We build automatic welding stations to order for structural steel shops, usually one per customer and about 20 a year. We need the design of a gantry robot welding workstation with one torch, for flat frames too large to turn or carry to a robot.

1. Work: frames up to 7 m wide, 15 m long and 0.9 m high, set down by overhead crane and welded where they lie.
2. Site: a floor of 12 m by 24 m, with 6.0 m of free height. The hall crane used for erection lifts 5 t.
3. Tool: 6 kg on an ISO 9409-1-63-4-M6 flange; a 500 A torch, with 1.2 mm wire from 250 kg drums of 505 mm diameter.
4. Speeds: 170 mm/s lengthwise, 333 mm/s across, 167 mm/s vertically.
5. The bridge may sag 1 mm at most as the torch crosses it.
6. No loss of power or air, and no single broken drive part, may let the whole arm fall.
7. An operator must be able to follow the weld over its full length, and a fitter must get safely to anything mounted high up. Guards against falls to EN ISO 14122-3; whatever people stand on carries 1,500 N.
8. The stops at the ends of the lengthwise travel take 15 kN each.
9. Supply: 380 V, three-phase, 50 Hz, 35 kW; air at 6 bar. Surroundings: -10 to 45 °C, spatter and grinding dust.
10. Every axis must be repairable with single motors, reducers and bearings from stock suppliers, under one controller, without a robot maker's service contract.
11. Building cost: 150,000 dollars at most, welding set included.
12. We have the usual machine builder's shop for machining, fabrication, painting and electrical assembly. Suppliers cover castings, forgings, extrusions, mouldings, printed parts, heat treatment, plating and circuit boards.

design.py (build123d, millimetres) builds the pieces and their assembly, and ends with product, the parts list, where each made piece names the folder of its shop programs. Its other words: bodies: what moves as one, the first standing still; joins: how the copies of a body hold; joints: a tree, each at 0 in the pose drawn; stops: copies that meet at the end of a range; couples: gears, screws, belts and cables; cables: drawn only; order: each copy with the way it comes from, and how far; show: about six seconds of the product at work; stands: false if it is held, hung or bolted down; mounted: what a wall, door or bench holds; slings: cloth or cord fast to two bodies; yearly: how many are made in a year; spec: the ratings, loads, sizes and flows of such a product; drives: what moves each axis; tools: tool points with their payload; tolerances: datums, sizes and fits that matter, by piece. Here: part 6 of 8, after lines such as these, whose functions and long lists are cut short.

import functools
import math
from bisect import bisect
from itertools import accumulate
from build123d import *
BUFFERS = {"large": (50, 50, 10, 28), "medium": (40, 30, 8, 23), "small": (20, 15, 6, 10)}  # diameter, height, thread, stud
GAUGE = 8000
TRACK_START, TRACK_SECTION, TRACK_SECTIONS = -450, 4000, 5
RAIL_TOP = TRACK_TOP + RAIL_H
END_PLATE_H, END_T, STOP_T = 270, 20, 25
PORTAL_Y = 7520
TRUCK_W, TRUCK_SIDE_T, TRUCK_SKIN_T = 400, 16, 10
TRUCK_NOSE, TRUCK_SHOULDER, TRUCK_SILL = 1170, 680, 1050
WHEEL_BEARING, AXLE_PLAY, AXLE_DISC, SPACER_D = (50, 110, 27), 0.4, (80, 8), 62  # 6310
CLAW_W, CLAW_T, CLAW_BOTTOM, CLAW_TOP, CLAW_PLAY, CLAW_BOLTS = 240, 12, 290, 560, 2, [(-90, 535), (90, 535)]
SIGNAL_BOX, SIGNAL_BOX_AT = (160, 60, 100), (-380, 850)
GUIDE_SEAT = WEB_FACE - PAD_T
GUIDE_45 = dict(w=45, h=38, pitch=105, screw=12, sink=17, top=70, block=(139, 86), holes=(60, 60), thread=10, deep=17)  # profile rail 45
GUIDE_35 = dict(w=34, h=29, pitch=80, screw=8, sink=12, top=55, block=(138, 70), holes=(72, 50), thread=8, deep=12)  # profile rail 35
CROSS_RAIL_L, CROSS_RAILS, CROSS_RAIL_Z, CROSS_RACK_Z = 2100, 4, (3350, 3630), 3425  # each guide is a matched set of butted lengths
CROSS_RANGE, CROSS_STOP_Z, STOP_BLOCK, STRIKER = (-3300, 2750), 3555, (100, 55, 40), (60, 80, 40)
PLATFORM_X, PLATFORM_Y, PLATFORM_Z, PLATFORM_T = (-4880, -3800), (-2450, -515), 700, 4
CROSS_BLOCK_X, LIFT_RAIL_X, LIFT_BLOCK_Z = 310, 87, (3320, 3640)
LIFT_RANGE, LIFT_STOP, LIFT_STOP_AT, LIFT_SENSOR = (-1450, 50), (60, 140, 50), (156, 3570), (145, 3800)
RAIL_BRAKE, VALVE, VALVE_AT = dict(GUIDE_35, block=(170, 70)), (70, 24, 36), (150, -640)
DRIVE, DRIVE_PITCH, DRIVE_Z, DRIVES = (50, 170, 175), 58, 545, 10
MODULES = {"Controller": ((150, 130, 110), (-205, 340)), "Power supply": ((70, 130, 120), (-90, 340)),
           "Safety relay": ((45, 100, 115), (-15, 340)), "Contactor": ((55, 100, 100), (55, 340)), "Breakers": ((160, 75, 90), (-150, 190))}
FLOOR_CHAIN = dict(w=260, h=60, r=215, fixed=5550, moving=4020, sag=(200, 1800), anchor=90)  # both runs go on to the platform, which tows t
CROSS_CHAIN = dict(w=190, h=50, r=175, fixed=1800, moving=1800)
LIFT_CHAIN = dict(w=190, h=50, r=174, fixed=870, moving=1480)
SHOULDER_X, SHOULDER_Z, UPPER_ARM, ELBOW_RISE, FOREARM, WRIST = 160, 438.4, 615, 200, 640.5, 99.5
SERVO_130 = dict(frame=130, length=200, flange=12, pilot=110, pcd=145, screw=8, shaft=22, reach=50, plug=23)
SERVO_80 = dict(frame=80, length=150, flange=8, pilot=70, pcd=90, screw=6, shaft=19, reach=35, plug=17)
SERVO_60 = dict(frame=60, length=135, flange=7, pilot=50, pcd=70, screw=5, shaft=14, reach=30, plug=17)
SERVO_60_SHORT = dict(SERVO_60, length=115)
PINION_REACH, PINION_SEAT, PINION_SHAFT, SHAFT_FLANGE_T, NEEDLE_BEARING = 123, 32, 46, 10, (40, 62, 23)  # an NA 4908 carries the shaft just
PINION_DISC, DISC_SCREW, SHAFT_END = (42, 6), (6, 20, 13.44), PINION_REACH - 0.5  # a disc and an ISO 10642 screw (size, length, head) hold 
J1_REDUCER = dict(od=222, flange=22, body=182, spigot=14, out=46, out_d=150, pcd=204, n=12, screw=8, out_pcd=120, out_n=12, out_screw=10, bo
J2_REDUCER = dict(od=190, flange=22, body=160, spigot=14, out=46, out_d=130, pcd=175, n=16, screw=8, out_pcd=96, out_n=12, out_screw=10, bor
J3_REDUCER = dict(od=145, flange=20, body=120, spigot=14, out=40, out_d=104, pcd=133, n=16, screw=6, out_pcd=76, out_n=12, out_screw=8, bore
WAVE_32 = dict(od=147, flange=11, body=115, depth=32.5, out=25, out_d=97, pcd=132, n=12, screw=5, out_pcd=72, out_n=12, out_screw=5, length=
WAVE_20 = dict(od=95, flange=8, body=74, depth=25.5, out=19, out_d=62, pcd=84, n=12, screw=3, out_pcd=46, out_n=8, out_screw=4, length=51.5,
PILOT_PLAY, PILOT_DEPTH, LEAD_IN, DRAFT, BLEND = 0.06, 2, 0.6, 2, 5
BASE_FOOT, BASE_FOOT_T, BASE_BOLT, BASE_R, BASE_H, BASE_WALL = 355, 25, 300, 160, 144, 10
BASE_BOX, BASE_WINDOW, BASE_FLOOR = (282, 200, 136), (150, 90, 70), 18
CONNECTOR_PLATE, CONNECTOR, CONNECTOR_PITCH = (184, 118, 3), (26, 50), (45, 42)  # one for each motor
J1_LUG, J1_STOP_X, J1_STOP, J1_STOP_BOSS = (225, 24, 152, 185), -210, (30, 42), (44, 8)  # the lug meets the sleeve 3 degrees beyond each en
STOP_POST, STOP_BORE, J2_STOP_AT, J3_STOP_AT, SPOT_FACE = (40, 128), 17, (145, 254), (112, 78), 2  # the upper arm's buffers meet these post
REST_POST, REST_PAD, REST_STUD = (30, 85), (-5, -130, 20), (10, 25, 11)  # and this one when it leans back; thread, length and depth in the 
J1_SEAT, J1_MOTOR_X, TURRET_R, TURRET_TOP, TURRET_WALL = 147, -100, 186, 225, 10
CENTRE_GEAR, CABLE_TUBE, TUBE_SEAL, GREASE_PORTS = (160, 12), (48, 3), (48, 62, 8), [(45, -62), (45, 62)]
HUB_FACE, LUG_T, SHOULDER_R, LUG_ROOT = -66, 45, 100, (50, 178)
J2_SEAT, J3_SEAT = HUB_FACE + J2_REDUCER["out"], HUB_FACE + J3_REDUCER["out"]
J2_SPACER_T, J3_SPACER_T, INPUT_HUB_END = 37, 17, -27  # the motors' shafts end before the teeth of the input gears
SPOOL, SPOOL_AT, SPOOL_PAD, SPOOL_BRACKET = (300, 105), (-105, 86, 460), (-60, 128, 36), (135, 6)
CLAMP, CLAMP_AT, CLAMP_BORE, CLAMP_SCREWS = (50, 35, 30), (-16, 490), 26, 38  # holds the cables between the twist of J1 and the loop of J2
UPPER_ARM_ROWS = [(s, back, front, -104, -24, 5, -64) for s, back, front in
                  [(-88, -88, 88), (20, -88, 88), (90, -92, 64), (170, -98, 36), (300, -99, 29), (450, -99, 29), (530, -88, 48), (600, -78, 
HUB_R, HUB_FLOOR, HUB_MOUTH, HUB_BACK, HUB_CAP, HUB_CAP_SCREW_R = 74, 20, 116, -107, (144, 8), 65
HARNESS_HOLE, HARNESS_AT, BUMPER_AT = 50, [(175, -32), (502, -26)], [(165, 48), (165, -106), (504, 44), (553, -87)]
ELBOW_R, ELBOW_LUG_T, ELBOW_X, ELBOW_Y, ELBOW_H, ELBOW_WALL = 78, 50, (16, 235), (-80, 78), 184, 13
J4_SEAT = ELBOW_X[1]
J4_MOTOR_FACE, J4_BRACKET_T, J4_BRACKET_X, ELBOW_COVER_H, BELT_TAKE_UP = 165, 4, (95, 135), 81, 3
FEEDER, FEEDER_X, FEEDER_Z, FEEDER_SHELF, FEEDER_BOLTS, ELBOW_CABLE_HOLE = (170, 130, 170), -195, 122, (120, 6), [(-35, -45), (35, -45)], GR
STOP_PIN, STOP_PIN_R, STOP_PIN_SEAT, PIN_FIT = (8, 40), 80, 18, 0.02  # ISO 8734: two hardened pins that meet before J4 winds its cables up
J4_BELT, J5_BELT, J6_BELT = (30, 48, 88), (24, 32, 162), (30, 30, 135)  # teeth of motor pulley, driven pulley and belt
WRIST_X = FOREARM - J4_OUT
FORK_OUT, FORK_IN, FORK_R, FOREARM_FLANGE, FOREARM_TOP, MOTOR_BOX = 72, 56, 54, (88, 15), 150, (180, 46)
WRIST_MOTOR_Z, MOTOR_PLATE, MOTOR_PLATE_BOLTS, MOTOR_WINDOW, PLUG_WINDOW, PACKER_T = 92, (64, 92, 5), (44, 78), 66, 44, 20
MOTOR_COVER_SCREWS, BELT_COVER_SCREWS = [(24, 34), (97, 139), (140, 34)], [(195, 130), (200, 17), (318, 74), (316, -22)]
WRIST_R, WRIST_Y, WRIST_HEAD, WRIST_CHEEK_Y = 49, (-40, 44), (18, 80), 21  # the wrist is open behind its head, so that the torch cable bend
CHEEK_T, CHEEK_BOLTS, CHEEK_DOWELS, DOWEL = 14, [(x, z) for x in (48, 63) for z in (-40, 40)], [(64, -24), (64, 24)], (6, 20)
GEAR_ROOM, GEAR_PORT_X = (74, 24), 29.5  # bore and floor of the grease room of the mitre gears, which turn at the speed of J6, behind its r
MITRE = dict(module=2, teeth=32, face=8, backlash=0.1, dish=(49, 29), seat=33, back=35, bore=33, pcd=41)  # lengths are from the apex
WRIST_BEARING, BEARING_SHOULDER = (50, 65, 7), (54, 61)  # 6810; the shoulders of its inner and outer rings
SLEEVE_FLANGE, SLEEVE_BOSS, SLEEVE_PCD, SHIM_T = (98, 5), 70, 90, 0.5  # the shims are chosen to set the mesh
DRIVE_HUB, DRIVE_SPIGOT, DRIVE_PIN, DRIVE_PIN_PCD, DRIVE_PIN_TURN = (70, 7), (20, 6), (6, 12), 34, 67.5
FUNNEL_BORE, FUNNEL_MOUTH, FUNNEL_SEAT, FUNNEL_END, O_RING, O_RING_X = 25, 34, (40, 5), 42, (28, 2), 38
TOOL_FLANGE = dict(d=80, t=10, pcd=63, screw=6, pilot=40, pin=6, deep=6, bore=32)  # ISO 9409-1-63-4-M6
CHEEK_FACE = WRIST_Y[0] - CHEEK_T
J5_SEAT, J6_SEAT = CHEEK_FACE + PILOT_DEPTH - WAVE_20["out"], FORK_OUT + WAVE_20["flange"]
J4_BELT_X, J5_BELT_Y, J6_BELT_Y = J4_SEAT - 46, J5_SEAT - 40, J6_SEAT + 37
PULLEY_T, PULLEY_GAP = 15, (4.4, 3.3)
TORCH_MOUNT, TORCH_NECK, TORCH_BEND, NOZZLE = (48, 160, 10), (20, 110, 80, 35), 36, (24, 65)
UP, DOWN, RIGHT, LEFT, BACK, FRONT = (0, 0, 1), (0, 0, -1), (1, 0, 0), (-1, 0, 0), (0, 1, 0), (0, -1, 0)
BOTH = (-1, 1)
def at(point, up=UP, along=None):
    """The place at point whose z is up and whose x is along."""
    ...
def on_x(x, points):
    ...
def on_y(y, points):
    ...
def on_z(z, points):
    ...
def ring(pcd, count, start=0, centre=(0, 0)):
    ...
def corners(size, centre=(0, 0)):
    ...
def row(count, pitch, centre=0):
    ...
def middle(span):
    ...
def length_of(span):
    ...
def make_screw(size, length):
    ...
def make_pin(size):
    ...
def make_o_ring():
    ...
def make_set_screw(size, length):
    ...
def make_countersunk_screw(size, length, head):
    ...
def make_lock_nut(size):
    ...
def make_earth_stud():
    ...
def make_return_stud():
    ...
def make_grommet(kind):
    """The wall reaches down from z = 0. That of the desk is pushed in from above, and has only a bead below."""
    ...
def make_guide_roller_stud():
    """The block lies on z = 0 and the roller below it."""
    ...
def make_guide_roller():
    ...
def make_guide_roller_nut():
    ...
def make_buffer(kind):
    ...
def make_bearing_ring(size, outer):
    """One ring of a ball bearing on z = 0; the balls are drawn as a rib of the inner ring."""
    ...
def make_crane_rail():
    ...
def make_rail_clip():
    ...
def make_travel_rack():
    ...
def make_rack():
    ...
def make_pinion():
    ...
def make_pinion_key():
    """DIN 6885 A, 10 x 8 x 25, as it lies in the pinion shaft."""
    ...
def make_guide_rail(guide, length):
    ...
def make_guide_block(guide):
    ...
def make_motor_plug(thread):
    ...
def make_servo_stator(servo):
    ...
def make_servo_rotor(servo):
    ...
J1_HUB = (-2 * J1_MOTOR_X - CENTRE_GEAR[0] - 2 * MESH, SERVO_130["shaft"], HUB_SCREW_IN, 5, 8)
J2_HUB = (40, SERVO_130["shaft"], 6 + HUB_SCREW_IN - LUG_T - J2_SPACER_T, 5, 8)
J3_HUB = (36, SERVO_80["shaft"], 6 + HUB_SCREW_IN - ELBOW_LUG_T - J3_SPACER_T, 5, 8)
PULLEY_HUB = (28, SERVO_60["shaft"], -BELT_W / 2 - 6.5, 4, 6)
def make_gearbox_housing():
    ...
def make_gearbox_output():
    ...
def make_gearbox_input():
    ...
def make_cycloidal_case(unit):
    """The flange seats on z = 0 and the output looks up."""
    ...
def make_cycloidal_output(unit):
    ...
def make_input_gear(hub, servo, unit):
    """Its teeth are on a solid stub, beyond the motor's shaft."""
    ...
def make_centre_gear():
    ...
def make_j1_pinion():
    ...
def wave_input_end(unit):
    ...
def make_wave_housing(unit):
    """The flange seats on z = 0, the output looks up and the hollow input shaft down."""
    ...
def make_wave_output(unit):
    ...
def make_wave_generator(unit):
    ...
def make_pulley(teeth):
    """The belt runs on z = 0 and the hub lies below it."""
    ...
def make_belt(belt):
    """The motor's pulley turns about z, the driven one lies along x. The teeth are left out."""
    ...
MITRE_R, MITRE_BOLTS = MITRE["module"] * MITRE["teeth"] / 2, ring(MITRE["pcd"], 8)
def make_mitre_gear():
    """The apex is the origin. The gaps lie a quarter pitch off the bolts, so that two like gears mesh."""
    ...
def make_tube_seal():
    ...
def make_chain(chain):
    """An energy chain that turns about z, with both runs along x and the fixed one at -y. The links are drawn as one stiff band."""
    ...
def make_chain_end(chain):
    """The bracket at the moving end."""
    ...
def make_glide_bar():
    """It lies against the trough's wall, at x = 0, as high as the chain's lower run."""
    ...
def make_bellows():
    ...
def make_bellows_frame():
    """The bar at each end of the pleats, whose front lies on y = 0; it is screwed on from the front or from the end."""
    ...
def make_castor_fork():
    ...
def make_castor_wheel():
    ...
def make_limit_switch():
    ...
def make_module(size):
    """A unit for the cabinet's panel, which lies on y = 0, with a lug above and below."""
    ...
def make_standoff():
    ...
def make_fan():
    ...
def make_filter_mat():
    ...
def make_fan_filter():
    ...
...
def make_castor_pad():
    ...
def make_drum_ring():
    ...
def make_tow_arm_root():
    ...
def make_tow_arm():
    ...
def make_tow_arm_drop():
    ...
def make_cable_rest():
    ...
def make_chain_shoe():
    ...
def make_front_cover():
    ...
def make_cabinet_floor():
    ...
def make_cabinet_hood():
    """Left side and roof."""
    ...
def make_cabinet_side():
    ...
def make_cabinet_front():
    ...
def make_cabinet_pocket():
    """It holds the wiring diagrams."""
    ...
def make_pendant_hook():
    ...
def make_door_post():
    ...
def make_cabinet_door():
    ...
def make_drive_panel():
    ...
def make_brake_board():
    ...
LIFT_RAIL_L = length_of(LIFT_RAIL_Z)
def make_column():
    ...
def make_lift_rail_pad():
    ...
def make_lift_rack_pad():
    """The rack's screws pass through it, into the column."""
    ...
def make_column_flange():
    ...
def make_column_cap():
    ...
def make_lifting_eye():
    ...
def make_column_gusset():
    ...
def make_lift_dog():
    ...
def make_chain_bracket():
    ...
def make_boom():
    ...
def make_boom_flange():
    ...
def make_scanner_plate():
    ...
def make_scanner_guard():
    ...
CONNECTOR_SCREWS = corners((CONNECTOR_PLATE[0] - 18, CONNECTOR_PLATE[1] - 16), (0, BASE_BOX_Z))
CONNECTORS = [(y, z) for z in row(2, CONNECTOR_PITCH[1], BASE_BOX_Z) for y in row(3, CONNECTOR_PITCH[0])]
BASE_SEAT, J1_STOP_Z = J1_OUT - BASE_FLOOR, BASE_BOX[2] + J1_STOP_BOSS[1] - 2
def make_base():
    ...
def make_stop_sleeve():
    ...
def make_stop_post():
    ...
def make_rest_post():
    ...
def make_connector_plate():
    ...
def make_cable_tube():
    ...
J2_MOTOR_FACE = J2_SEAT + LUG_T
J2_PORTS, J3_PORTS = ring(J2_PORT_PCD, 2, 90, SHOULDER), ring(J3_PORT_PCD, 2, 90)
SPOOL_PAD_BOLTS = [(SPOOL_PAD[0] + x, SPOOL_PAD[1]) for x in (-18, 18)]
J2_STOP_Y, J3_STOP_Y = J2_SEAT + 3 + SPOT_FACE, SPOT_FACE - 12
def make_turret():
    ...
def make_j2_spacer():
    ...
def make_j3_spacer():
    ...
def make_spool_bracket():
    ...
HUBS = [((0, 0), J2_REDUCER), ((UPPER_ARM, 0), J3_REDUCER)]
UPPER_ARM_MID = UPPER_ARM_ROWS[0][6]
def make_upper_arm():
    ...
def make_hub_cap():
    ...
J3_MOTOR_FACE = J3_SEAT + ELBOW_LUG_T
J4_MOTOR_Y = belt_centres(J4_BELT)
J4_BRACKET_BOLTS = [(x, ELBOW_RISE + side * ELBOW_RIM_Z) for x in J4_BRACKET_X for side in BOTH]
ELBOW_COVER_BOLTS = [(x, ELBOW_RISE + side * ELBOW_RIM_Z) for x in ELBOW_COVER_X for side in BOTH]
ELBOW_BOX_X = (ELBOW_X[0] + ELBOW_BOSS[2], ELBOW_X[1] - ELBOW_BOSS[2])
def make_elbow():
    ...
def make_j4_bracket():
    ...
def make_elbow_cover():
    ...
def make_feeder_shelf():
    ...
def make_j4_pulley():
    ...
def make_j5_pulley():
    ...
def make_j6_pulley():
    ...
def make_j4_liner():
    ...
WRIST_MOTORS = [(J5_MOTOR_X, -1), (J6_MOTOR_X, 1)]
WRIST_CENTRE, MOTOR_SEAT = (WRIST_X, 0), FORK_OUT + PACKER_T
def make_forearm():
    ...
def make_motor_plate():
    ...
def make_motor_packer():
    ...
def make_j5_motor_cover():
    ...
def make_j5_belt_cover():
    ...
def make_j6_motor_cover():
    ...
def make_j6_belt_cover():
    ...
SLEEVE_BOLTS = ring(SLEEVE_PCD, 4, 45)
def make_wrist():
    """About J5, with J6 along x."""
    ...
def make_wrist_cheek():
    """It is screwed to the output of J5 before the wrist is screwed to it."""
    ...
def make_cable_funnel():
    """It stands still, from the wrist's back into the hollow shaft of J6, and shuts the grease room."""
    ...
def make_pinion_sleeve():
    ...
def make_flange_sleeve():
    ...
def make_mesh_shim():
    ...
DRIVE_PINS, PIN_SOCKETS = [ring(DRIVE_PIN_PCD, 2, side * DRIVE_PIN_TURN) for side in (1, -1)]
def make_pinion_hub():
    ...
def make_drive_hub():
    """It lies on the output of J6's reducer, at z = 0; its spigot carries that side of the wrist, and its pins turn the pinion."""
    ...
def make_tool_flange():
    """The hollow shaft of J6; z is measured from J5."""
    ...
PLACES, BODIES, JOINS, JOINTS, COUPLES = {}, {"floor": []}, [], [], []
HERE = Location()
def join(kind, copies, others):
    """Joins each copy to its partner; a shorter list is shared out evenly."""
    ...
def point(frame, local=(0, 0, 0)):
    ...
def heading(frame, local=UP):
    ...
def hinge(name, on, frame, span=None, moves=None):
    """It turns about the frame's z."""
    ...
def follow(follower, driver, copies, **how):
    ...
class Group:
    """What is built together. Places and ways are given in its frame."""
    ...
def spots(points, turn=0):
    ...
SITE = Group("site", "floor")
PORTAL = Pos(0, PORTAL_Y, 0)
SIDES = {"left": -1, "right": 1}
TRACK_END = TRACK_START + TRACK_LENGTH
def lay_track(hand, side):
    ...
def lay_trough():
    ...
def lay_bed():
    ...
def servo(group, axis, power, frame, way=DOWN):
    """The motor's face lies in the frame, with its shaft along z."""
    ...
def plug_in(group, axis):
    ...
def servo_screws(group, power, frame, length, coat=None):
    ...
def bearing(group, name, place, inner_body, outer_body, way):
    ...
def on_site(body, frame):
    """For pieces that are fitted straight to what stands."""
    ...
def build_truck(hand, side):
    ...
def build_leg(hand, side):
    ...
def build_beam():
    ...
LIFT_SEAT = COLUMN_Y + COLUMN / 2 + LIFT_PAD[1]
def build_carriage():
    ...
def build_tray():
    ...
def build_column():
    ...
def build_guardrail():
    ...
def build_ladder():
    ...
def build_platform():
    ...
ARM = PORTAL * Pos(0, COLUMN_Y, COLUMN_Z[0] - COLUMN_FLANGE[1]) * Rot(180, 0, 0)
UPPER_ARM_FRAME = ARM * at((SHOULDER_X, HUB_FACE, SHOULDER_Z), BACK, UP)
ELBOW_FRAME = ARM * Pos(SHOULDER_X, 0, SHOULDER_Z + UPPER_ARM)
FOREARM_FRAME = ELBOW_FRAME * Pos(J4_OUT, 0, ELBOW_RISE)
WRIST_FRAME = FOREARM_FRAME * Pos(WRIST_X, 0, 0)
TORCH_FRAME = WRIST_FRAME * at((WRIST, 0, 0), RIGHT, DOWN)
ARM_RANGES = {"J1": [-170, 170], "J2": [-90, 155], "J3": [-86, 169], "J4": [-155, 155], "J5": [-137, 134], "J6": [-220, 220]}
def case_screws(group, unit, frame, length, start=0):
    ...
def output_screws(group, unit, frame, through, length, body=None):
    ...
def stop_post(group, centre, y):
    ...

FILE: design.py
def build_shoulder():
    """Base and turret, with J1 and the reducer of J2. The faces round each grease room get liquid gasket, and the plugs thread seal."""
    base, j1, j2 = Group("arm base", "column", ARM), at((0, 0, J1_SEAT), DOWN), at((SHOULDER_X, J2_SEAT, SHOULDER_Z), FRONT)
    casting = base.fit("Base", [HERE])
    base.fit("Cable tube", [HERE], press=casting)
    base.fit("Stop sleeve", [Pos(J1_STOP_X, 0, J1_STOP_Z)])
    base.screws(16, 60, [(J1_STOP_X, 0, J1_STOP_Z + J1_STOP[1])], UP)
    turret = base.inner("turret", body="turret")
    housing = turret.fit("Turret", [HERE])
    turret.fit("Grease plug", spots(on_z(TURRET_TOP - 7, GREASE_PORTS)), travel=30)
    turret.fit("Grease plug", [at(p, BACK) for p in on_y(J2_MOTOR_FACE, J2_PORTS)], BACK, 30)
    stop_post(turret, J2_STOP_AT, J2_STOP_Y)
    turret.fit(f"Set screw M{REST_STUD[0]}x{REST_STUD[1]} with nylon patch", [Pos(*REST_PAD[:2], TURRET_TOP + REST_STUD[1] - REST_STUD[2])], travel=30)
    turret.fit("Rest post", [Pos(*REST_PAD[:2], TURRET_TOP)], travel=30)
    _, output, centre = turret.unit([("J1 reducer", j1, None), ("J1 reducer output", j1, "column"), ("J1 centre gear", j1, "J1 centre gear")], DOWN)
    case_screws(turret, J1_REDUCER, j1, 35)
    _, j2_output = turret.unit([("J2 reducer", j2, None), ("J2 reducer output", j2, "upper arm")], FRONT)
    case_screws(turret, J2_REDUCER, j2, 35)
    base.take(turret)
    output_screws(base, J1_REDUCER, j1, BASE_FLOOR, 30)
    base.fit("Tube seal", [Pos(0, 0, TURRET_TOP - TUBE_SEAL[2])], travel=100, body="turret", press=housing)
    plate = base.inner("connector plate", Pos(-BASE_BOX[0], 0, 0))
    plate.fit("Connector plate", [HERE])
    plate.fit("Connector", [at(p, LEFT) for p in on_x(-CONNECTOR_PLATE[2], CONNECTORS)], LEFT)
    plate.fit("Connector nut", [at(p, RIGHT) for p in on_x(0, CONNECTORS)], RIGHT)
    base.take(plate, LEFT)
    base.screws(5, 12, on_x(-BASE_BOX[0] - CONNECTOR_PLATE[2], CONNECTOR_SCREWS), LEFT)
    SITE.take(base, DOWN)
    site = on_site("turret", ARM)
    for s in BOTH:
        site.screws(16, 50, [(s * BASE_BOLT / 2, y, BASE_FOOT_T) for y in row(2, BASE_BOLT)], UP, body="column", beside=(s, 0, 0))
    site.fit("Spool bracket", [HERE])
    site.screws(8, 20, on_z(TURRET_TOP + SPOOL_BRACKET[1], SPOOL_PAD_BOLTS), UP, coat="thread seal")
    site.fit("Spool case", [at(SPOOL_AT, BACK)], BACK)
    site.screws(8, 20, on_z(-SPOOL_BRACKET[1], SPOOL_BOLTS), DOWN, at(SPOOL_AT, BACK))
    face = at((J1_MOTOR_X, 0, TURRET_TOP), DOWN, LEFT)
    motor = site.inner("J1 motor", face)
    servo(motor, "J1", "2 kW", HERE)
    hub = Pos(0, 0, SERVO_130["reach"] - 28)
    pinion = motor.fit("J1 pinion", [hub], body="J1 rotor")
    motor.hub_screw(J1_HUB, hub, "J1 rotor")
    site.take(motor, travel=400)
    servo_screws(site, "2 kW", face, 25, "thread seal")
    plug_in(site, "J1")
    clamp = (CLAMP_AT[0], SPOOL_AT[1] - SPOOL_BRACKET[1], CLAMP_AT[1])
    site.fit("Cable clamp", [Pos(clamp)], FRONT, 60)
    site.screws(5, 40, [(clamp[0] + x, clamp[1] - CLAMP[1], clamp[2]) for x in CLAMP_BOLTS], FRONT)
    hinge("J1", "column", ARM, ARM_RANGES["J1"], "turret")
    hinge("J1 centre gear", "turret", ARM)
    follow("J1 centre gear", "J1", [centre, output], ratio=-30, unit=True)
    follow("J1 rotor", "J1 centre gear", [pinion[0], centre], ratio=4, unit=True)
    axial_motor(site, "J2", "2 kW", j2, LUG_T, J2_SPACER_T, 65, j2_output, J2_HUB, "thread seal")
    hinge("J2", "turret", ARM * at((SHOULDER_X, HUB_FACE, SHOULDER_Z), BACK), ARM_RANGES["J2"], "upper arm")
    return j2


def axial_motor(group, axis, power, reducer, lug, spacer, length, output, hub, coat=None):
    """The motor on the axis of a cycloidal reducer, with the input gear on its shaft."""
    motor, face = group.inner(f"{axis} motor", reducer), Pos(0, 0, -lug - spacer)
    servo(motor, axis, power, face)
    gear = motor.fit(f"{axis} input gear", [HERE], body=f"{axis} rotor")
    motor.hub_screw(hub, HERE, f"{axis} rotor")
    group.fit(f"{axis} spacer", [reducer * Pos(0, 0, -lug)], heading(reducer, DOWN))
    group.take(motor, heading(reducer, DOWN))
    servo_screws(group, power, reducer * face, length, coat)
    plug_in(group, axis)
    follow(f"{axis} rotor", axis, [gear[0], output], ratio=-RATIOS[axis], unit=True)


RATIOS = {"J2": 121, "J3": 105, "wave": 50}


def wave_unit(group, axis, size, output_body, joint=None):
    """A strain wave unit with the pulley on its input; gives the pulley."""
    shaft, unit = f"{axis} input", WAVE_32 if size == 32 else WAVE_20
    _, output, generator = group.unit([(f"Wave gear {size}", HERE, None), (f"Wave gear {size} output", HERE, output_body), (f"Wave gear {size} input", HERE, shaft)])
    hinge(shaft, group.body, group.frame)
    follow(shaft, joint or axis, [generator, output], ratio=-RATIOS["wave"], unit=True)
    end = Pos(0, 0, wave_input_end(unit))
    pulley = group.fit(f"{axis} pulley", [end], DOWN, body=shaft)
    group.screws(unit["in_screw"], 20, on_z(-PULLEY_T, ring(unit["in_pcd"], 6)), DOWN, end, shaft)
    return pulley[0]


def motor_pulley(group, teeth, place, body):
    pulley = group.fit(f"Pulley {teeth}", [place], heading(place), body=body)
    group.hub_screw(PULLEY_HUB, place, body)
    return pulley


def lay_belt(group, axis, place, pulleys, driven):
    belt = group.add(f"{axis} belt", [place])
    group.steps.append({"put": belt, "in_place": "wound"})  # the belt is endless: it is slipped over its pulleys and tightened in the motor's slots
    follow(f"{axis} rotor", driven, pulleys, belt=belt[0])


def build_elbow(j2):
    site = on_site("upper arm", UPPER_ARM_FRAME)
    link = site.inner("upper arm")
    link.fit("Upper arm", [HERE])
    for way in (BACK, FRONT):
        link.fit("Small buffer", [at((x, y, UPPER_ARM_MID), way) for x, y in BUMPER_AT if y * way[1] > 0], way, 100)
    link.grommet("Arm", spots(on_z(UPPER_ARM_ROWS[0][4], HARNESS_AT)), UP)
    site.take(link, DOWN)
    output_screws(SITE, J2_REDUCER, ARM * j2, HUB_FLOOR, 35, "upper arm")
    elbow, j3, j4 = Group("elbow", "elbow", ELBOW_FRAME), at((0, J3_SEAT, 0), FRONT), at((J4_SEAT, 0, ELBOW_RISE), RIGHT)
    casting = elbow.fit("Elbow", [HERE])
    elbow.fit("Stop pin", [at((ELBOW_BOX_X[1] - STOP_PIN_SEAT, 0, ELBOW_RISE - STOP_PIN_R), RIGHT)], RIGHT, 40, press=casting)
    elbow.fit("Grease plug", [at(p, BACK) for p in on_y(J3_MOTOR_FACE, J3_PORTS)], BACK, 30)
    elbow.grommet("Elbow", [at((ELBOW_X[0], 0, ELBOW_RISE), LEFT)], LEFT)
    _, output = elbow.unit([("J3 reducer", j3, "elbow"), ("J3 reducer output", j3, "upper arm")], FRONT)
    case_screws(elbow, J3_REDUCER, j3, 30)
    axial_motor(elbow, "J3", "750 W", j3, ELBOW_LUG_T, J3_SPACER_T, 35, output, J3_HUB)
    stop_post(elbow, J3_STOP_AT, J3_STOP_Y)
    gear = elbow.inner("J4 gear", j4)
    driven = wave_unit(gear, "J4", 32, "forearm")
    elbow.take(gear, RIGHT)
    case_screws(elbow, WAVE_32, j4, 20, 15)
    motor, face = elbow.inner("J4 motor"), at((J4_MOTOR_FACE, J4_MOTOR_Y, ELBOW_RISE), RIGHT, DOWN)
    motor.fit("J4 bracket", [HERE])
    servo(motor, "J4", "400 W", face)
    servo_screws(motor, "400 W", face, 20)
    motor.nuts(SERVO_60["screw"], on_z(J4_BRACKET_T, ring(SERVO_60["pcd"], 4, 45)), UP, face)
    pulley = motor_pulley(motor, J4_BELT[0], face * Pos(0, 0, J4_BELT_X - J4_MOTOR_FACE), "J4 rotor")
    elbow.take(motor, BACK)
    elbow.screws(5, 12, on_y(ELBOW_Y[1] + J4_BRACKET_T, J4_BRACKET_BOLTS), BACK)
    lay_belt(elbow, "J4", at((J4_BELT_X, J4_MOTOR_Y, ELBOW_RISE), RIGHT, FRONT), [pulley[0], driven], "J4 input")
    plug_in(elbow, "J4")
    elbow.fit("Elbow cover", [at((0, ELBOW_Y[1], ELBOW_RISE), BACK)], BACK)
    elbow.screws(4, 12, on_y(ELBOW_Y[1] + 4, ELBOW_COVER_BOLTS), BACK)
    elbow.fit("Feeder shelf", [HERE], LEFT)
    elbow.screws(8, 20, [(ELBOW_X[0] - FEEDER_SHELF[1], y, ELBOW_RISE + z) for y, z in FEEDER_BOLTS], LEFT)
    elbow.fit("Wire feeder", [Pos(FEEDER_X, 0, FEEDER_Z + FEEDER_SHELF[1])])
    elbow.screws(6, 16, [(FEEDER_X + x, y, FEEDER_Z) for x, y in FEEDER_FEET], DOWN)
    SITE.take(elbow, heading(ARM, BACK))
    output_screws(SITE, J3_REDUCER, ELBOW_FRAME * j3, HUB_FLOOR, 30, "upper arm")
    site.fit("Hub cap", [at((*centre, HUB_BACK), DOWN) for centre, _ in HUBS], DOWN)
    site.screws(4, 12, on_z(HUB_BACK - 4, [p for centre, _ in HUBS for p in ring(2 * HUB_CAP_SCREW_R, 4, 45, centre)]), DOWN)
    hinge("J3", "upper arm", ELBOW_FRAME * at((0, HUB_FACE, 0), FRONT), ARM_RANGES["J3"], "elbow")
    hinge("J4", "elbow", ELBOW_FRAME * j4, ARM_RANGES["J4"], "forearm")
    return ELBOW_FRAME * j4


def mitre_shaft(wrist, name, frame, face, sleeve, shaft, body):
    """A mitre gear on its shaft, bearings and sleeve goes into the wrist as one; gives the gear."""
    unit, way = wrist.inner(name, frame), heading(frame)
    tube = unit.fit(sleeve, [HERE])
    low = bearing(unit, "6810", Pos(0, 0, MITRE["back"]), body, "wrist", DOWN)
    spindle = unit.inner(f"{name} with its bearing")  # the bearing at the shoulder is pressed on first, by its inner ring, while its back is free
    journal = spindle.fit(shaft[0], [shaft[1]], body=body)
    high = bearing(spindle, "6810", Pos(0, 0, face), body, "wrist", DOWN)
    unit.take(spindle)  # the ram bears on the shaft and on this bearing's outer ring, the anvil on the sleeve and on both rings of the other
    join("press", [low[1], high[1]], tube)
    join("press", journal, [low[0], high[0]])
    gear = unit.fit("Mitre gear", [HERE], DOWN, body=body)
    unit.screws(4, 12, on_z(MITRE["dish"][1], MITRE_BOLTS), DOWN, body=body)
    wrist.fit("Mesh shim", [frame * Pos(0, 0, face)], way)
    wrist.take(unit, way)
    wrist.screws(4, 12, on_z(face + SHIM_T + SLEEVE_FLANGE[1], SLEEVE_BOLTS), UP, frame)
    return gear[0]


def build_head(wrist):
    """The wrist with its mitre gears, in their grease room."""
    head, along = wrist.inner("wrist"), at((0, 0, 0), RIGHT)
    housing = head.fit("Wrist", [HERE])
    funnel = head.inner("funnel", along)
    tube = funnel.fit("Cable funnel", [HERE])
    funnel.fit("Funnel seal", [Pos(0, 0, O_RING_X)], travel=20)
    head.take(funnel, RIGHT)
    join("press", tube, housing)
    wheel = mitre_shaft(head, "flange shaft", along, WRIST_HEAD[1], "Flange sleeve", ("Tool flange", Rot(0, 0, -90)), "flange")
    pinion = mitre_shaft(head, "pinion shaft", at((0, 0, 0), BACK), WRIST_Y[1], "Pinion sleeve", ("Pinion hub", HERE), "J6 pinion")
    for way in (UP, DOWN):
        head.fit("Grease plug", [at((GEAR_PORT_X, 0, way[2] * WRIST_R), way)], way, 30)
    follow("J6 pinion", "J6", [pinion, wheel], ratio=1)
    return head, housing


def build_wrist(j4):
    site, pulleys = on_site("forearm", FOREARM_FRAME), {}
    link = site.inner("forearm")
    casting = link.fit("Forearm", [HERE])
    link.fit("Stop pin", [at((STOP_PIN_SEAT - PILOT_DEPTH, 0, STOP_PIN_R), LEFT)], LEFT, 40, press=casting)
    link.fit("J4 liner", [at((0, 0, 0), RIGHT)], LEFT, press=casting)
    site.take(link, RIGHT)
    output_screws(SITE, WAVE_32, j4, FOREARM_FLANGE[1], 25, "forearm")
    for axis, (x, side), belt, belt_y in zip(("J5", "J6"), WRIST_MOTORS, (J5_BELT, J6_BELT), (-J5_BELT_Y, J6_BELT_Y)):
        way, plug_down = (0, side, 0), Rot(0, 0, -90)
        face = at((x, side * MOTOR_SEAT, WRIST_MOTOR_Z), way, (-side, 0, 0))
        site.fit("Motor packer", [face * Pos(0, s * MOTOR_PLATE_BOLTS[1] / 2, -PACKER_T) for s in BOTH], way)
        motor = site.inner(f"{axis} motor", face)
        motor.fit("Motor plate", [HERE])
        servo(motor, axis, "200 W", plug_down)
        servo_screws(motor, "200 W", HERE, 12)
        pulleys[axis] = motor_pulley(motor, belt[0], Pos(0, 0, belt_y - MOTOR_SEAT) * plug_down, f"{axis} rotor")
        site.take(motor, way)
        site.screws(4, 35, on_z(MOTOR_PLATE[2], corners(MOTOR_PLATE_BOLTS)), UP, face)
        plug_in(site, axis)
    wrist, j5, j6 = on_site("wrist", WRIST_FRAME), at((0, J5_SEAT, 0), BACK), at((0, J6_SEAT, 0), FRONT)
    case_bolts = on_z(0, ring(WAVE_20["pcd"], WAVE_20["n"], 15))
    gear = wrist.inner("J5 gear", j5, "forearm")
    pulleys["J5"].append(wave_unit(gear, "J5", 20, "wrist"))
    wrist.take(gear, FRONT)
    wrist.screws(3, 16, case_bolts, DOWN, j5, "forearm")
    cheek = wrist.fit("Wrist cheek", [HERE], [(0, 10, 0), (300, 0, 0)])
    output_screws(wrist, WAVE_20, j5, CHEEK_T - PILOT_DEPTH - 4, 16)
    head, housing = build_head(wrist)
    wrist.take(head, RIGHT)
    dowels = wrist.fit("Cheek dowel", [at(p, BACK) for p in on_y(CHEEK_FACE, CHEEK_DOWELS)], FRONT, 40, press=housing)
    join("press", dowels, cheek)
    wrist.screws(5, 20, on_y(CHEEK_FACE + 5, CHEEK_BOLTS), FRONT, sunk=5)
    gear, output = wrist.inner("J6 gear", j6, "forearm"), Pos(0, 0, WAVE_20["out"])
    pulleys["J6"].append(wave_unit(gear, "J6", 20, "J6 pinion", "J6 pinion"))
    hub = gear.fit("Drive hub", [output], body="J6 pinion")
    output_screws(gear, WAVE_20, HERE, DRIVE_HUB[1] - 4, 10, "J6 pinion")
    gear.fit("Drive pin", [output * Pos(x, y, 0.5) for x, y in DRIVE_PINS], travel=30, body="J6 pinion", press=hub)
    wrist.take(gear, BACK)
    wrist.screws(3, 16, case_bolts, DOWN, j6, "forearm")
    hinge("J5", "forearm", WRIST_FRAME * j5, ARM_RANGES["J5"], "wrist")
    hinge("J6", "wrist", WRIST_FRAME * at((WRIST_HEAD[1], 0, 0), RIGHT), ARM_RANGES["J6"], "flange")
    hinge("J6 pinion", "wrist", WRIST_FRAME * at((0, WRIST_Y[1], 0), FRONT))
    for axis, (x, side), y in zip(("J5", "J6"), WRIST_MOTORS, (J5_BELT_Y, J6_BELT_Y)):
        way = (0, side, 0)
        lay_belt(site, axis, at((x, y, WRIST_MOTOR_Z), way, (WRIST_X - x, 0, -WRIST_MOTOR_Z)), pulleys[axis], f"{axis} input")
        for part in ("motor", "belt"):
            site.fit(f"{axis} {part} cover", [at((0, side * FORK_OUT, 0), way)], way)
        site.screws(4, 12, on_y(side * (FORK_OUT + 4), MOTOR_COVER_SCREWS + BELT_COVER_SCREWS), way)
    torch = on_site("flange", TORCH_FRAME)
    torch.unit([("Torch mount", HERE, None), ("Torch neck", HERE, None), ("Gas nozzle", at(*torch_point(TORCH_NECK[3]), along=BACK), None)])
    torch.screws(TOOL_FLANGE["screw"], 20, on_z(TORCH_MOUNT[2], TORCH_BOLTS), UP)


def slide(name, on, moves, where, axis, span, **more):
    JOINTS.append({"name": name, "type": "slide", "on": on, "moves": moves, "at": point(PORTAL, where), "axis": axis, "range": span, **more})


BUFFER_REACH = TRUCK_NOSE + CLAW_T + BUFFERS["large"][1]
TRAVEL_RANGE = (TRACK_START - END_T + BUFFER_REACH - PORTAL_Y, TRACK_END + END_T - BUFFER_REACH - PORTAL_Y)
slide("travel", "floor", "portal", (-GAUGE / 2, 0, RAIL_TOP), BACK, TRAVEL_RANGE)
slide("cross", "portal", "carriage", (0, GUIDE_SEAT, middle(CROSS_RAIL_Z)), RIGHT, CROSS_RANGE)
slide("lift", "carriage", "column", (0, LIFT_SEAT, middle(LIFT_BLOCK_Z)), UP, LIFT_RANGE, after={"J2": 60})  # for the whole stroke the arm is raised clear of the bed
for hand, side in SIDES.items():
    lay_track(hand, side)
lay_trough()
lay_bed()
for hand, side in SIDES.items():
    build_truck(hand, side)
    build_leg(hand, side)
build_beam()
build_carriage()
build_tray()
build_column()
build_wrist(build_elbow(build_shoulder()))
build_guardrail()
build_ladder()
build_platform()


def copies(piece, shape):
    return [place * shape for place in PLACES[piece]]


if __name__ == "__main__":
    assembly = Compound(children=[
        *copies("Track foot", make_track_foot()),  # Track foot
        *copies("Track sole", make_track_sole()),  # Track sole
        *copies("Track web", make_track_web()),  # Track web
        *copies("Track stiffener", make_track_stiffener()),  # Track stiffener
        *copies("Track head", make_track_head()),  # Track head
        *copies("Jack block", make_jack_block()),  # Jack block
        *copies("Limit dog", make_limit_dog()),  # Limit dog
        *copies("Crane rail", make_crane_rail()),  # Crane rail
        *copies("Travel rack", make_travel_rack()),  # Travel rack
        *copies("Rail clip", make_rail_clip()),  # Rail clip
        *copies("Track end", make_track_end()),  # Track end
        *copies("End stop", make_end_stop()),  # End stop
        *copies("Earth stud", make_earth_stud()),  # Earth stud
        *copies("Trough tie", make_trough_tie()),  # Trough tie
        *copies("Trough angle", make_trough_angle()),  # Trough angle
        *copies("Chain anchor", make_chain_anchor()),  # Chain anchor
        *copies("Glide bar", make_glide_bar()),  # Glide bar
        *copies("Floor chain", make_chain(FLOOR_CHAIN)),  # Floor chain
        *copies("Floor chain end", make_chain_end(FLOOR_CHAIN)),  # Floor chain end
        *copies("Stand foot", make_stand_foot()),  # Stand foot
        *copies("Bus bar", make_bus_bar()),  # Bus bar
        *copies("Return stud", make_return_stud()),  # Return stud
        *copies("Stand", make_stand()),  # Stand
        *copies("Slat", make_slat()),  # Slat
        *copies("Truck outer side", make_truck_outer_side()),  # Truck outer side
        *copies("Drive shelf", make_drive_shelf()),  # Drive shelf
        *copies("Truck nose", make_truck_nose()),  # Truck nose
        *copies("Truck inner side", make_truck_inner_side()),  # Truck inner side
        *copies("Truck flange", make_truck_flange()),  # Truck flange
        *copies("Hose peg", make_hose_peg()),  # Hose peg
        *copies("Wheel", make_wheel()),  # Wheel
        *copies("Bearing 6310 inner ring", make_bearing_ring(WHEEL_BEARING, outer=False)),  # Bearing 6310 inner ring
        *copies("Bearing 6310 outer ring", make_bearing_ring(WHEEL_BEARING, outer=True)),  # Bearing 6310 outer ring
        *copies("Inner spacer", make_inner_spacer()),  # Inner spacer
        *copies("Outer spacer", make_outer_spacer()),  # Outer spacer
        *copies("Axle", make_axle()),  # Axle
        *copies("Axle disc", make_axle_disc()),  # Axle disc
        *copies("Nose grommet", make_grommet("Nose")),  # Nose grommet
        *copies("Signal box", make_module(SIGNAL_BOX)),  # Signal box
        *copies("Guiding plate", make_guiding_plate()),  # Guiding plate
        *copies("Roller block", make_roller_block()),  # Roller block
        *copies("Guide roller stud", make_guide_roller_stud()),  # Guide roller stud
        *copies("Guide roller", make_guide_roller()),  # Guide roller
        *copies("Guide roller nut", make_guide_roller_nut()),  # Guide roller nut
        *copies("Travel gearbox", make_gearbox_housing()),  # Travel gearbox
        *copies("Travel gearbox output", make_gearbox_output()),  # Travel gearbox output
        *copies("Travel gearbox input", make_gearbox_input()),  # Travel gearbox input
        *copies("Pinion shaft", make_pinion_shaft()),  # Pinion shaft
        *copies("Bearing bell", make_bearing_bell()),  # Bearing bell
        *copies("Bearing NA 4908 inner ring", make_bearing_ring(NEEDLE_BEARING, outer=False)),  # Bearing NA 4908 inner ring
        *copies("Bearing NA 4908 outer ring", make_bearing_ring(NEEDLE_BEARING, outer=True)),  # Bearing NA 4908 outer ring
        *copies("Pinion key", make_pinion_key()),  # Pinion key
        *copies("Travel pinion", make_pinion()),  # Travel pinion
        *copies("Pinion disc", make_pinion_disc()),  # Pinion disc
        *copies("Disc screw with nylon patch", make_countersunk_screw(*DISC_SCREW)),  # Disc screw with nylon patch
        *copies("Servo 2 kW", make_servo_stator(SERVO_130)),  # Servo 2 kW
        *copies("Rotor 2 kW", make_servo_rotor(SERVO_130)),  # Rotor 2 kW
        *copies("Set screw M5x8 with nylon patch", make_set_screw(5, 8)),  # Set screw M5x8 with nylon patch
        *copies("Limit switch", make_limit_switch()),  # Limit switch
        *copies("Plate bush", make_plate_bush()),  # Plate bush
        *copies("Motor plug M23", make_motor_plug(23)),  # Motor plug M23
        *copies("Hatch", make_hatch()),  # Hatch
        *copies("Rail claw", make_rail_claw()),  # Rail claw
        *copies("Large buffer", make_buffer("large")),  # Large buffer
        *copies("Nose cover", make_nose_cover()),  # Nose cover
        *copies("Truck bumper", make_safety_edge(TRUCK_W)),  # Truck bumper
        *copies("Leg foot", make_leg_foot()),  # Leg foot
        *copies("Leg outer wall", make_leg_outer_wall()),  # Leg outer wall
        *copies("Leg inner wall", make_leg_inner_wall()),  # Leg inner wall
        *copies("Leg face", make_leg_face()),  # Leg face
        *copies("Leg head", make_leg_head()),  # Leg head

        *copies("Foot gusset", make_foot_gusset()),  # Foot gusset
        *copies("Head gusset", make_head_gusset()),  # Head gusset
        *copies("Haunch gusset", make_haunch_gusset()),  # Haunch gusset
        *copies("Stop box", make_stop_box()),  # Stop box
        *copies("Pendant holder", make_pendant_holder()),  # Pendant holder
        *copies("Pendant", make_pendant()),  # Pendant
        *copies("Floating wheel", make_floating_wheel()),  # Floating wheel
        *copies("Floating plate", make_floating_plate()),  # Floating plate
        *copies("Beam floor", make_beam_floor()),  # Beam floor
        *copies("Beam seat", make_beam_seat()),  # Beam seat
        *copies("Front web", make_front_web()),  # Front web
        *copies("Rear web", make_rear_web()),  # Rear web
        *copies("Diaphragm", make_diaphragm()),  # Diaphragm
        *copies("Beam end", make_beam_end()),  # Beam end
        *copies("Cross rail pad", make_cross_rail_pad()),  # Cross rail pad
        *copies("Cross rack pad", make_cross_rack_pad()),  # Cross rack pad
        *copies("Cross flag", make_cross_flag()),  # Cross flag
        *copies("Deck", make_deck()),  # Deck
        *copies("Runner", make_runner()),  # Runner
        *copies("Toe bar", make_toe_bar()),  # Toe bar
        *copies("Toe plate", make_toe_plate()),  # Toe plate
        *copies("End toe plate", make_end_toe_plate()),  # End toe plate
        *copies("Bellows guide", make_bellows_guide()),  # Bellows guide
        *copies("Chain tray", make_chain_tray()),  # Chain tray
        *copies("Web grommet", make_grommet("Web")),  # Web grommet
        *copies("Cross rail", make_guide_rail(GUIDE_45, CROSS_RAIL_L)),  # Cross rail
        *copies("Cross rack", make_rack()),  # Cross rack
        *copies("Bellows lip", make_bellows_lip()),  # Bellows lip
        *copies("Bellows ledge", make_bellows_ledge()),  # Bellows ledge
        *copies("Carriage plate", make_carriage_plate()),  # Carriage plate
        *copies("Tow plate", make_tow_plate()),  # Tow plate
        *copies("Striker", make_striker()),  # Striker
        *copies("Lift stop", make_lift_stop()),  # Lift stop
        *copies("Medium buffer", make_buffer("medium")),  # Medium buffer
        *copies("Lift block", make_guide_block(GUIDE_35)),  # Lift block
        *copies("Rail brake", make_guide_block(RAIL_BRAKE)),  # Rail brake
        *copies("Cross block", make_guide_block(GUIDE_45)),  # Cross block
        *copies("Cross gearbox", make_gearbox_housing()),  # Cross gearbox
        *copies("Cross gearbox output", make_gearbox_output()),  # Cross gearbox output
        *copies("Cross gearbox input", make_gearbox_input()),  # Cross gearbox input
        *copies("Cross pinion", make_pinion()),  # Cross pinion
        *copies("Drive plate", make_drive_plate()),  # Drive plate
        *copies("Lift gearbox", make_gearbox_housing()),  # Lift gearbox
        *copies("Lift gearbox output", make_gearbox_output()),  # Lift gearbox output
        *copies("Lift gearbox input", make_gearbox_input()),  # Lift gearbox input
        *copies("Lift pinion", make_pinion()),  # Lift pinion
        *copies("Brake valve", make_brake_valve()),  # Brake valve
        *copies("Wire booster", make_wire_booster()),  # Wire booster
        *copies("Cross stop", make_cross_stop()),  # Cross stop
        *copies("Bellows", make_bellows()),  # Bellows
        *copies("Bellows frame", make_bellows_frame()),  # Bellows frame
        *copies("Bellows end", make_bellows_end()),  # Bellows end
        *copies("Cross chain", make_chain(CROSS_CHAIN)),  # Cross chain
        *copies("Cross chain end", make_chain_end(CROSS_CHAIN)),  # Cross chain end
        *copies("Lock nut M6", make_lock_nut(6)),  # Lock nut M6
        *copies("Tray", make_tray()),  # Tray
        *copies("Drum ring", make_drum_ring()),  # Drum ring
        *copies("Tow arm root", make_tow_arm_root()),  # Tow arm root
        *copies("Tow arm", make_tow_arm()),  # Tow arm
        *copies("Tow arm drop", make_tow_arm_drop()),  # Tow arm drop
        *copies("Cable rest", make_cable_rest()),  # Cable rest
        *copies("Chain shoe", make_chain_shoe()),  # Chain shoe
        *copies("Castor pad", make_castor_pad()),  # Castor pad
        *copies("Castor fork", make_castor_fork()),  # Castor fork
        *copies("Castor wheel", make_castor_wheel()),  # Castor wheel
        *copies("Cabinet floor", make_cabinet_floor()),  # Cabinet floor
        *copies("Cabinet hood", make_cabinet_hood()),  # Cabinet hood
        *copies("Cabinet side", make_cabinet_side()),  # Cabinet side
        *copies("Cabinet front", make_cabinet_front()),  # Cabinet front
        *copies("Cabinet pocket", make_cabinet_pocket()),  # Cabinet pocket
        *copies("Pendant hook", make_pendant_hook()),  # Pendant hook
        *copies("Drive panel", make_drive_panel()),  # Drive panel
        *copies("Door post", make_door_post()),  # Door post
        *copies("Filter mat", make_filter_mat()),  # Filter mat
        *copies("Cabinet grommet", make_grommet("Cabinet")),  # Cabinet grommet
        *copies("Servo drive", make_module(DRIVE)),  # Servo drive
        *copies("Controller", make_module(MODULES["Controller"][0])),  # Controller
        *copies("Power supply", make_module(MODULES["Power supply"][0])),  # Power supply
        *copies("Safety relay", make_module(MODULES["Safety relay"][0])),  # Safety relay
        *copies("Contactor", make_module(MODULES["Contactor"][0])),  # Contactor
        *copies("Breakers", make_module(MODULES["Breakers"][0])),  # Breakers
        *copies("Standoff", make_standoff()),  # Standoff
        *copies("Brake board", make_brake_board()),  # Brake board
        *copies("Cabinet door", make_cabinet_door()),  # Cabinet door
        *copies("Fan", make_fan()),  # Fan
        *copies("Fan filter", make_fan_filter()),  # Fan filter
        *copies("Lock nut M4", make_lock_nut(4)),  # Lock nut M4
        *copies("Welding source", make_welding_source()),  # Welding source
        *copies("Welding source panels", make_welding_source_panels()),  # Welding source panels
        *copies("Wire drum", make_wire_drum()),  # Wire drum
        *copies("Drum hood", make_drum_hood()),  # Drum hood
        *copies("Column flange", make_column_flange()),  # Column flange
        *copies("Column", make_column()),  # Column
        *copies("Column cap", make_column_cap()),  # Column cap
        *copies("Lifting eye", make_lifting_eye()),  # Lifting eye
        *copies("Column gusset", make_column_gusset()),  # Column gusset
        *copies("Chain bracket", make_chain_bracket()),  # Chain bracket
        *copies("Boom", make_boom()),  # Boom
        *copies("Boom flange", make_boom_flange()),  # Boom flange
        *copies("Lift rail pad", make_lift_rail_pad()),  # Lift rail pad
        *copies("Lift rack pad", make_lift_rack_pad()),  # Lift rack pad
        *copies("Lift rail", make_guide_rail(GUIDE_35, LIFT_RAIL_L)),  # Lift rail
        *copies("Lift rack", make_rack()),  # Lift rack
        *copies("Lift dog", make_lift_dog()),  # Lift dog
        *copies("Lift chain", make_chain(LIFT_CHAIN)),  # Lift chain
        *copies("Lift chain end", make_chain_end(LIFT_CHAIN)),  # Lift chain end
        *copies("Front cover", make_front_cover()),  # Front cover
        *copies("Scanner plate", make_scanner_plate()),  # Scanner plate
        *copies("Scanner guard", make_scanner_guard()),  # Scanner guard
        *copies("Scanner", make_scanner()),  # Scanner
        *copies("Base", make_base()),  # Base
        *copies("Cable tube", make_cable_tube()),  # Cable tube
        *copies("Stop sleeve", make_stop_sleeve()),  # Stop sleeve
        *copies("Turret", make_turret()),  # Turret
        *copies("Grease plug", make_set_screw(8, 8)),  # Grease plug
        *copies("Stop post", make_stop_post()),  # Stop post
        *copies("Set screw M10x25 with nylon patch", make_set_screw(10, 25)),  # Set screw M10x25 with nylon patch
        *copies("Rest post", make_rest_post()),  # Rest post
        *copies("J1 reducer", make_cycloidal_case(J1_REDUCER)),  # J1 reducer
        *copies("J1 reducer output", make_cycloidal_output(J1_REDUCER)),  # J1 reducer output
        *copies("J1 centre gear", make_centre_gear()),  # J1 centre gear
        *copies("J2 reducer", make_cycloidal_case(J2_REDUCER)),  # J2 reducer
        *copies("J2 reducer output", make_cycloidal_output(J2_REDUCER)),  # J2 reducer output
        *copies("Tube seal", make_tube_seal()),  # Tube seal
        *copies("Connector plate", make_connector_plate()),  # Connector plate
        *copies("Connector", make_connector()),  # Connector
        *copies("Connector nut", make_ring_nut(CONNECTOR[0] - 6)),  # Connector nut
        *copies("Spool bracket", make_spool_bracket()),  # Spool bracket
        *copies("Spool case", make_spool_case()),  # Spool case
        *copies("J1 pinion", make_j1_pinion()),  # J1 pinion
        *copies("Cable clamp", make_cable_clamp()),  # Cable clamp
        *copies("J2 input gear", make_input_gear(J2_HUB, SERVO_130, J2_REDUCER)),  # J2 input gear
        *copies("J2 spacer", make_j2_spacer()),  # J2 spacer
        *copies("Upper arm", make_upper_arm()),  # Upper arm
        *copies("Small buffer", make_buffer("small")),  # Small buffer
        *copies("Arm grommet", make_grommet("Arm")),  # Arm grommet
        *copies("Elbow", make_elbow()),  # Elbow
        *copies("Stop pin", make_pin(STOP_PIN)),  # Stop pin
        *copies("Elbow grommet", make_grommet("Elbow")),  # Elbow grommet
        *copies("J3 reducer", make_cycloidal_case(J3_REDUCER)),  # J3 reducer
        *copies("J3 reducer output", make_cycloidal_output(J3_REDUCER)),  # J3 reducer output
        *copies("Servo 750 W", make_servo_stator(SERVO_80)),  # Servo 750 W
        *copies("Rotor 750 W", make_servo_rotor(SERVO_80)),  # Rotor 750 W
        *copies("J3 input gear", make_input_gear(J3_HUB, SERVO_80, J3_REDUCER)),  # J3 input gear
        *copies("J3 spacer", make_j3_spacer()),  # J3 spacer
        *copies("Motor plug M17", make_motor_plug(17)),  # Motor plug M17
        *copies("Wave gear 32", make_wave_housing(WAVE_32)),  # Wave gear 32
        *copies("Wave gear 32 output", make_wave_output(WAVE_32)),  # Wave gear 32 output
        *copies("Wave gear 32 input", make_wave_generator(WAVE_32)),  # Wave gear 32 input
        *copies("J4 pulley", make_j4_pulley()),  # J4 pulley
        *copies("J4 bracket", make_j4_bracket()),  # J4 bracket
        *copies("Servo 400 W", make_servo_stator(SERVO_60)),  # Servo 400 W
        *copies("Rotor 400 W", make_servo_rotor(SERVO_60)),  # Rotor 400 W
        *copies("Lock nut M5", make_lock_nut(5)),  # Lock nut M5
        *copies("Pulley 30", make_pulley(30)),  # Pulley 30
        *copies("Set screw M4x6 with nylon patch", make_set_screw(4, 6)),  # Set screw M4x6 with nylon patch
        *copies("J4 belt", make_belt(J4_BELT)),  # J4 belt
        *copies("Elbow cover", make_elbow_cover()),  # Elbow cover
        *copies("Feeder shelf", make_feeder_shelf()),  # Feeder shelf
        *copies("Wire feeder", make_wire_feeder()),  # Wire feeder
        *copies("Hub cap", make_hub_cap()),  # Hub cap
        *copies("Forearm", make_forearm()),  # Forearm
        *copies("J4 liner", make_j4_liner()),  # J4 liner
        *copies("Motor packer", make_motor_packer()),  # Motor packer
        *copies("Motor plate", make_motor_plate()),  # Motor plate
        *copies("Servo 200 W", make_servo_stator(SERVO_60_SHORT)),  # Servo 200 W
        *copies("Rotor 200 W", make_servo_rotor(SERVO_60_SHORT)),  # Rotor 200 W
        *copies("Pulley 24", make_pulley(24)),  # Pulley 24
        *copies("Wave gear 20", make_wave_housing(WAVE_20)),  # Wave gear 20
        *copies("Wave gear 20 output", make_wave_output(WAVE_20)),  # Wave gear 20 output
        *copies("Wave gear 20 input", make_wave_generator(WAVE_20)),  # Wave gear 20 input
        *copies("J5 pulley", make_j5_pulley()),  # J5 pulley
        *copies("Wrist cheek", make_wrist_cheek()),  # Wrist cheek
        *copies("Wrist", make_wrist()),  # Wrist
        *copies("Cable funnel", make_cable_funnel()),  # Cable funnel
        *copies("Funnel seal", make_o_ring()),  # Funnel seal
        *copies("Flange sleeve", make_flange_sleeve()),  # Flange sleeve
        *copies("Bearing 6810 inner ring", make_bearing_ring(WRIST_BEARING, outer=False)),  # Bearing 6810 inner ring
        *copies("Bearing 6810 outer ring", make_bearing_ring(WRIST_BEARING, outer=True)),  # Bearing 6810 outer ring
        *copies("Tool flange", make_tool_flange()),  # Tool flange
        *copies("Mitre gear", make_mitre_gear()),  # Mitre gear
        *copies("Mesh shim", make_mesh_shim()),  # Mesh shim
        *copies("Pinion sleeve", make_pinion_sleeve()),  # Pinion sleeve
        *copies("Pinion hub", make_pinion_hub()),  # Pinion hub
        *copies("Cheek dowel", make_pin(DOWEL)),  # Cheek dowel
        *copies("J6 pulley", make_j6_pulley()),  # J6 pulley
        *copies("Drive hub", make_drive_hub()),  # Drive hub
        *copies("Drive pin", make_pin(DRIVE_PIN)),  # Drive pin
        *copies("J5 belt", make_belt(J5_BELT)),  # J5 belt
        *copies("J5 motor cover", make_j5_motor_cover()),  # J5 motor cover
        *copies("J5 belt cover", make_j5_belt_cover()),  # J5 belt cover
        *copies("J6 belt", make_belt(J6_BELT)),  # J6 belt
        *copies("J6 motor cover", make_j6_motor_cover()),  # J6 motor cover
        *copies("J6 belt cover", make_j6_belt_cover()),  # J6 belt cover
        *copies("Torch mount", make_torch_mount()),  # Torch mount
        *copies("Torch neck", make_torch_neck()),  # Torch neck
        *copies("Gas nozzle", make_gas_nozzle()),  # Gas nozzle
        *copies("Corner foot", make_corner_foot()),  # Corner foot
        *copies("Corner post", make_corner_post()),  # Corner post
        *copies("Mid rail", make_mid_rail()),  # Mid rail
        *copies("Baluster", make_baluster()),  # Baluster
        *copies("Top rail", make_top_rail()),  # Top rail
        *copies("End rail", make_end_rail()),  # End rail
        *copies("Rail sleeve", make_rail_sleeve()),  # Rail sleeve
        *copies("Post foot", make_post_foot()),  # Post foot
        *copies("Bridge post", make_bridge_post()),  # Bridge post
        *copies("Bridge bar", make_bridge_bar()),  # Bridge bar
        *copies("Lock nut M8", make_lock_nut(8)),  # Lock nut M8
        *copies("Stringer", make_stringer()),  # Stringer
        *copies("Rung", make_rung()),  # Rung
        *copies("Hoop", make_hoop()),  # Hoop
        *copies("Long stay", make_long_stay()),  # Long stay
        *copies("Short stay", make_short_stay()),  # Short stay
        *copies("Return post", make_return_post()),  # Return post
        *copies("Light barrier", make_light_barrier()),  # Light barrier
        *copies("Ladder gate", make_ladder_gate()),  # Ladder gate
        *copies("Platform outer tube", make_platform_outer_tube()),  # Platform outer tube
        *copies("Platform inner tube", make_platform_inner_tube()),  # Platform inner tube
        *copies("Platform side tube", make_platform_side_tube()),  # Platform side tube
        *copies("Platform front tube", make_platform_front_tube()),  # Platform front tube
        *copies("Platform notch tube", make_platform_notch_tube()),  # Platform notch tube
        *copies("Platform cross tube", make_platform_cross_tube()),  # Platform cross tube
        *copies("Platform floor", make_platform_floor()),  # Platform floor
        *copies("Platform pad", make_platform_pad()),  # Platform pad
        *copies("Floor chain hanger", make_floor_chain_hanger()),  # Floor chain hanger
        *copies("Floor chain shoe", make_floor_chain_shoe()),  # Floor chain shoe
        *copies("Fence post", make_fence_post()),  # Fence post
        *copies("Front handrail", make_front_handrail()),  # Front handrail
        *copies("Left handrail", make_left_handrail()),  # Left handrail
        *copies("Right handrail", make_right_handrail()),  # Right handrail
        *copies("Nose handrail", make_nose_handrail()),  # Nose handrail
        *copies("Notch handrail", make_notch_handrail()),  # Notch handrail
        *copies("Front toe plate", make_front_toe_plate()),  # Front toe plate
        *copies("Left toe plate", make_left_toe_plate()),  # Left toe plate
        *copies("Right toe plate", make_right_toe_plate()),  # Right toe plate
        *copies("Nose toe plate", make_nose_toe_plate()),  # Nose toe plate
        *copies("Notch toe plate", make_notch_toe_plate()),  # Notch toe plate
        *copies("Front knee rail", make_front_knee_rail()),  # Front knee rail
        *copies("Left knee rail", make_left_knee_rail()),  # Left knee rail
        *copies("Right knee rail", make_right_knee_rail()),  # Right knee rail
        *copies("Nose knee rail", make_nose_knee_rail()),  # Nose knee rail
        *copies("Notch knee rail", make_notch_knee_rail()),  # Notch knee rail
        *copies("Console guard", make_console_guard()),  # Console guard
        *copies("Step gate", make_step_gate()),  # Step gate
        *copies("Step hanger", make_step_hanger()),  # Step hanger
        *copies("Step", make_step()),  # Step
        *copies("Pedestal side", make_pedestal_side()),  # Pedestal side
        *copies("Pedestal face", make_pedestal_face()),  # Pedestal face
        *copies("Pedestal hood", make_pedestal_hood()),  # Pedestal hood
        *copies("Console head", make_console_head()),  # Console head
        *copies("Switch plate", make_switch_plate()),  # Switch plate
        *copies("Console back", make_console_back()),  # Console back
        *copies("Console neck", make_console_neck()),  # Console neck
        *copies("Desk", make_desk()),  # Desk
        *copies("Platform bumper", make_safety_edge(length_of(PLATFORM_X))),  # Platform bumper
        *copies("Floor grommet", make_grommet("Floor")),  # Floor grommet
        *copies("Pedestal grommet", make_grommet("Pedestal")),  # Pedestal grommet
        *copies("Desk grommet", make_grommet("Desk")),  # Desk grommet
        *copies("Console lid", make_console_lid()),  # Console lid
        *copies("Lid grommet", make_grommet("Lid")),  # Lid grommet
        *copies("Main switch", make_main_switch()),  # Main switch
        *copies("Monitor", make_monitor()),  # Monitor
        *copies("Keyboard", make_keyboard()),  # Keyboard
        *copies("Stop button", make_stop_button()),  # Stop button
        *copies("Stop button nut", make_ring_nut(22)),  # Stop button nut
        *copies("Screw M3x6 with nylon patch", make_screw(3, 6)),  # Screw M3x6 with nylon patch
        *copies("Screw M3x16", make_screw(3, 16)),  # Screw M3x16
        *copies("Screw M3x20", make_screw(3, 20)),  # Screw M3x20
        *copies("Screw M4x8 with nylon patch", make_screw(4, 8)),  # Screw M4x8 with nylon patch
        *copies("Screw M4x10 with nylon patch", make_screw(4, 10)),  # Screw M4x10 with nylon patch
        *copies("Screw M4x12 with nylon patch", make_screw(4, 12)),  # Screw M4x12 with nylon patch
        *copies("Screw M4x16", make_screw(4, 16)),  # Screw M4x16
        *copies("Screw M4x20", make_screw(4, 20)),  # Screw M4x20
        *copies("Screw M4x35", make_screw(4, 35)),  # Screw M4x35
        *copies("Screw M5x12 with nylon patch", make_screw(5, 12)),  # Screw M5x12 with nylon patch
        *copies("Screw M5x20", make_screw(5, 20)),  # Screw M5x20
        *copies("Screw M5x25", make_screw(5, 25)),  # Screw M5x25
        *copies("Screw M5x40", make_screw(5, 40)),  # Screw M5x40
        *copies("Screw M5x60", make_screw(5, 60)),  # Screw M5x60
        *copies("Screw M6x12 with nylon patch", make_screw(6, 12)),  # Screw M6x12 with nylon patch
        *copies("Screw M6x16", make_screw(6, 16)),  # Screw M6x16
        *copies("Screw M6x20", make_screw(6, 20)),  # Screw M6x20
        *copies("Screw M6x30", make_screw(6, 30)),  # Screw M6x30
        *copies("Screw M6x35", make_screw(6, 35)),  # Screw M6x35
        *copies("Screw M8x12 with nylon patch", make_screw(8, 12)),  # Screw M8x12 with nylon patch
        *copies("Screw M8x16 with nylon patch", make_screw(8, 16)),  # Screw M8x16 with nylon patch
        *copies("Screw M8x20 with nylon patch", make_screw(8, 20)),  # Screw M8x20 with nylon patch
        *copies("Screw M8x20 with thread seal", make_screw(8, 20)),  # Screw M8x20 with thread seal
        *copies("Screw M8x25", make_screw(8, 25)),  # Screw M8x25
        *copies("Screw M8x25 with thread seal", make_screw(8, 25)),  # Screw M8x25 with thread seal
        *copies("Screw M8x30", make_screw(8, 30)),  # Screw M8x30
        *copies("Screw M8x35", make_screw(8, 35)),  # Screw M8x35
        *copies("Screw M8x40", make_screw(8, 40)),  # Screw M8x40
        *copies("Screw M8x45", make_screw(8, 45)),  # Screw M8x45
        *copies("Screw M8x65", make_screw(8, 65)),  # Screw M8x65
        *copies("Screw M8x65 with thread seal", make_screw(8, 65)),  # Screw M8x65 with thread seal
        *copies("Screw M10x25 with nylon patch", make_screw(10, 25)),  # Screw M10x25 with nylon patch
        *copies("Screw M10x30", make_screw(10, 30)),  # Screw M10x30
        *copies("Screw M10x35", make_screw(10, 35)),  # Screw M10x35
        *copies("Screw M10x40", make_screw(10, 40)),  # Screw M10x40
        *copies("Screw M10x60", make_screw(10, 60)),  # Screw M10x60
        *copies("Screw M12x25 with nylon patch", make_screw(12, 25)),  # Screw M12x25 with nylon patch
        *copies("Screw M12x40", make_screw(12, 40)),  # Screw M12x40
        *copies("Screw M12x45", make_screw(12, 45)),  # Screw M12x45
        *copies("Screw M12x50", make_screw(12, 50)),  # Screw M12x50
        *copies("Screw M16x35 with nylon patch", make_screw(16, 35)),  # Screw M16x35 with nylon patch
        *copies("Screw M16x45", make_screw(16, 45)),  # Screw M16x45
        *copies("Screw M16x50", make_screw(16, 50)),  # Screw M16x50
        *copies("Screw M16x60", make_screw(16, 60)),  # Screw M16x60
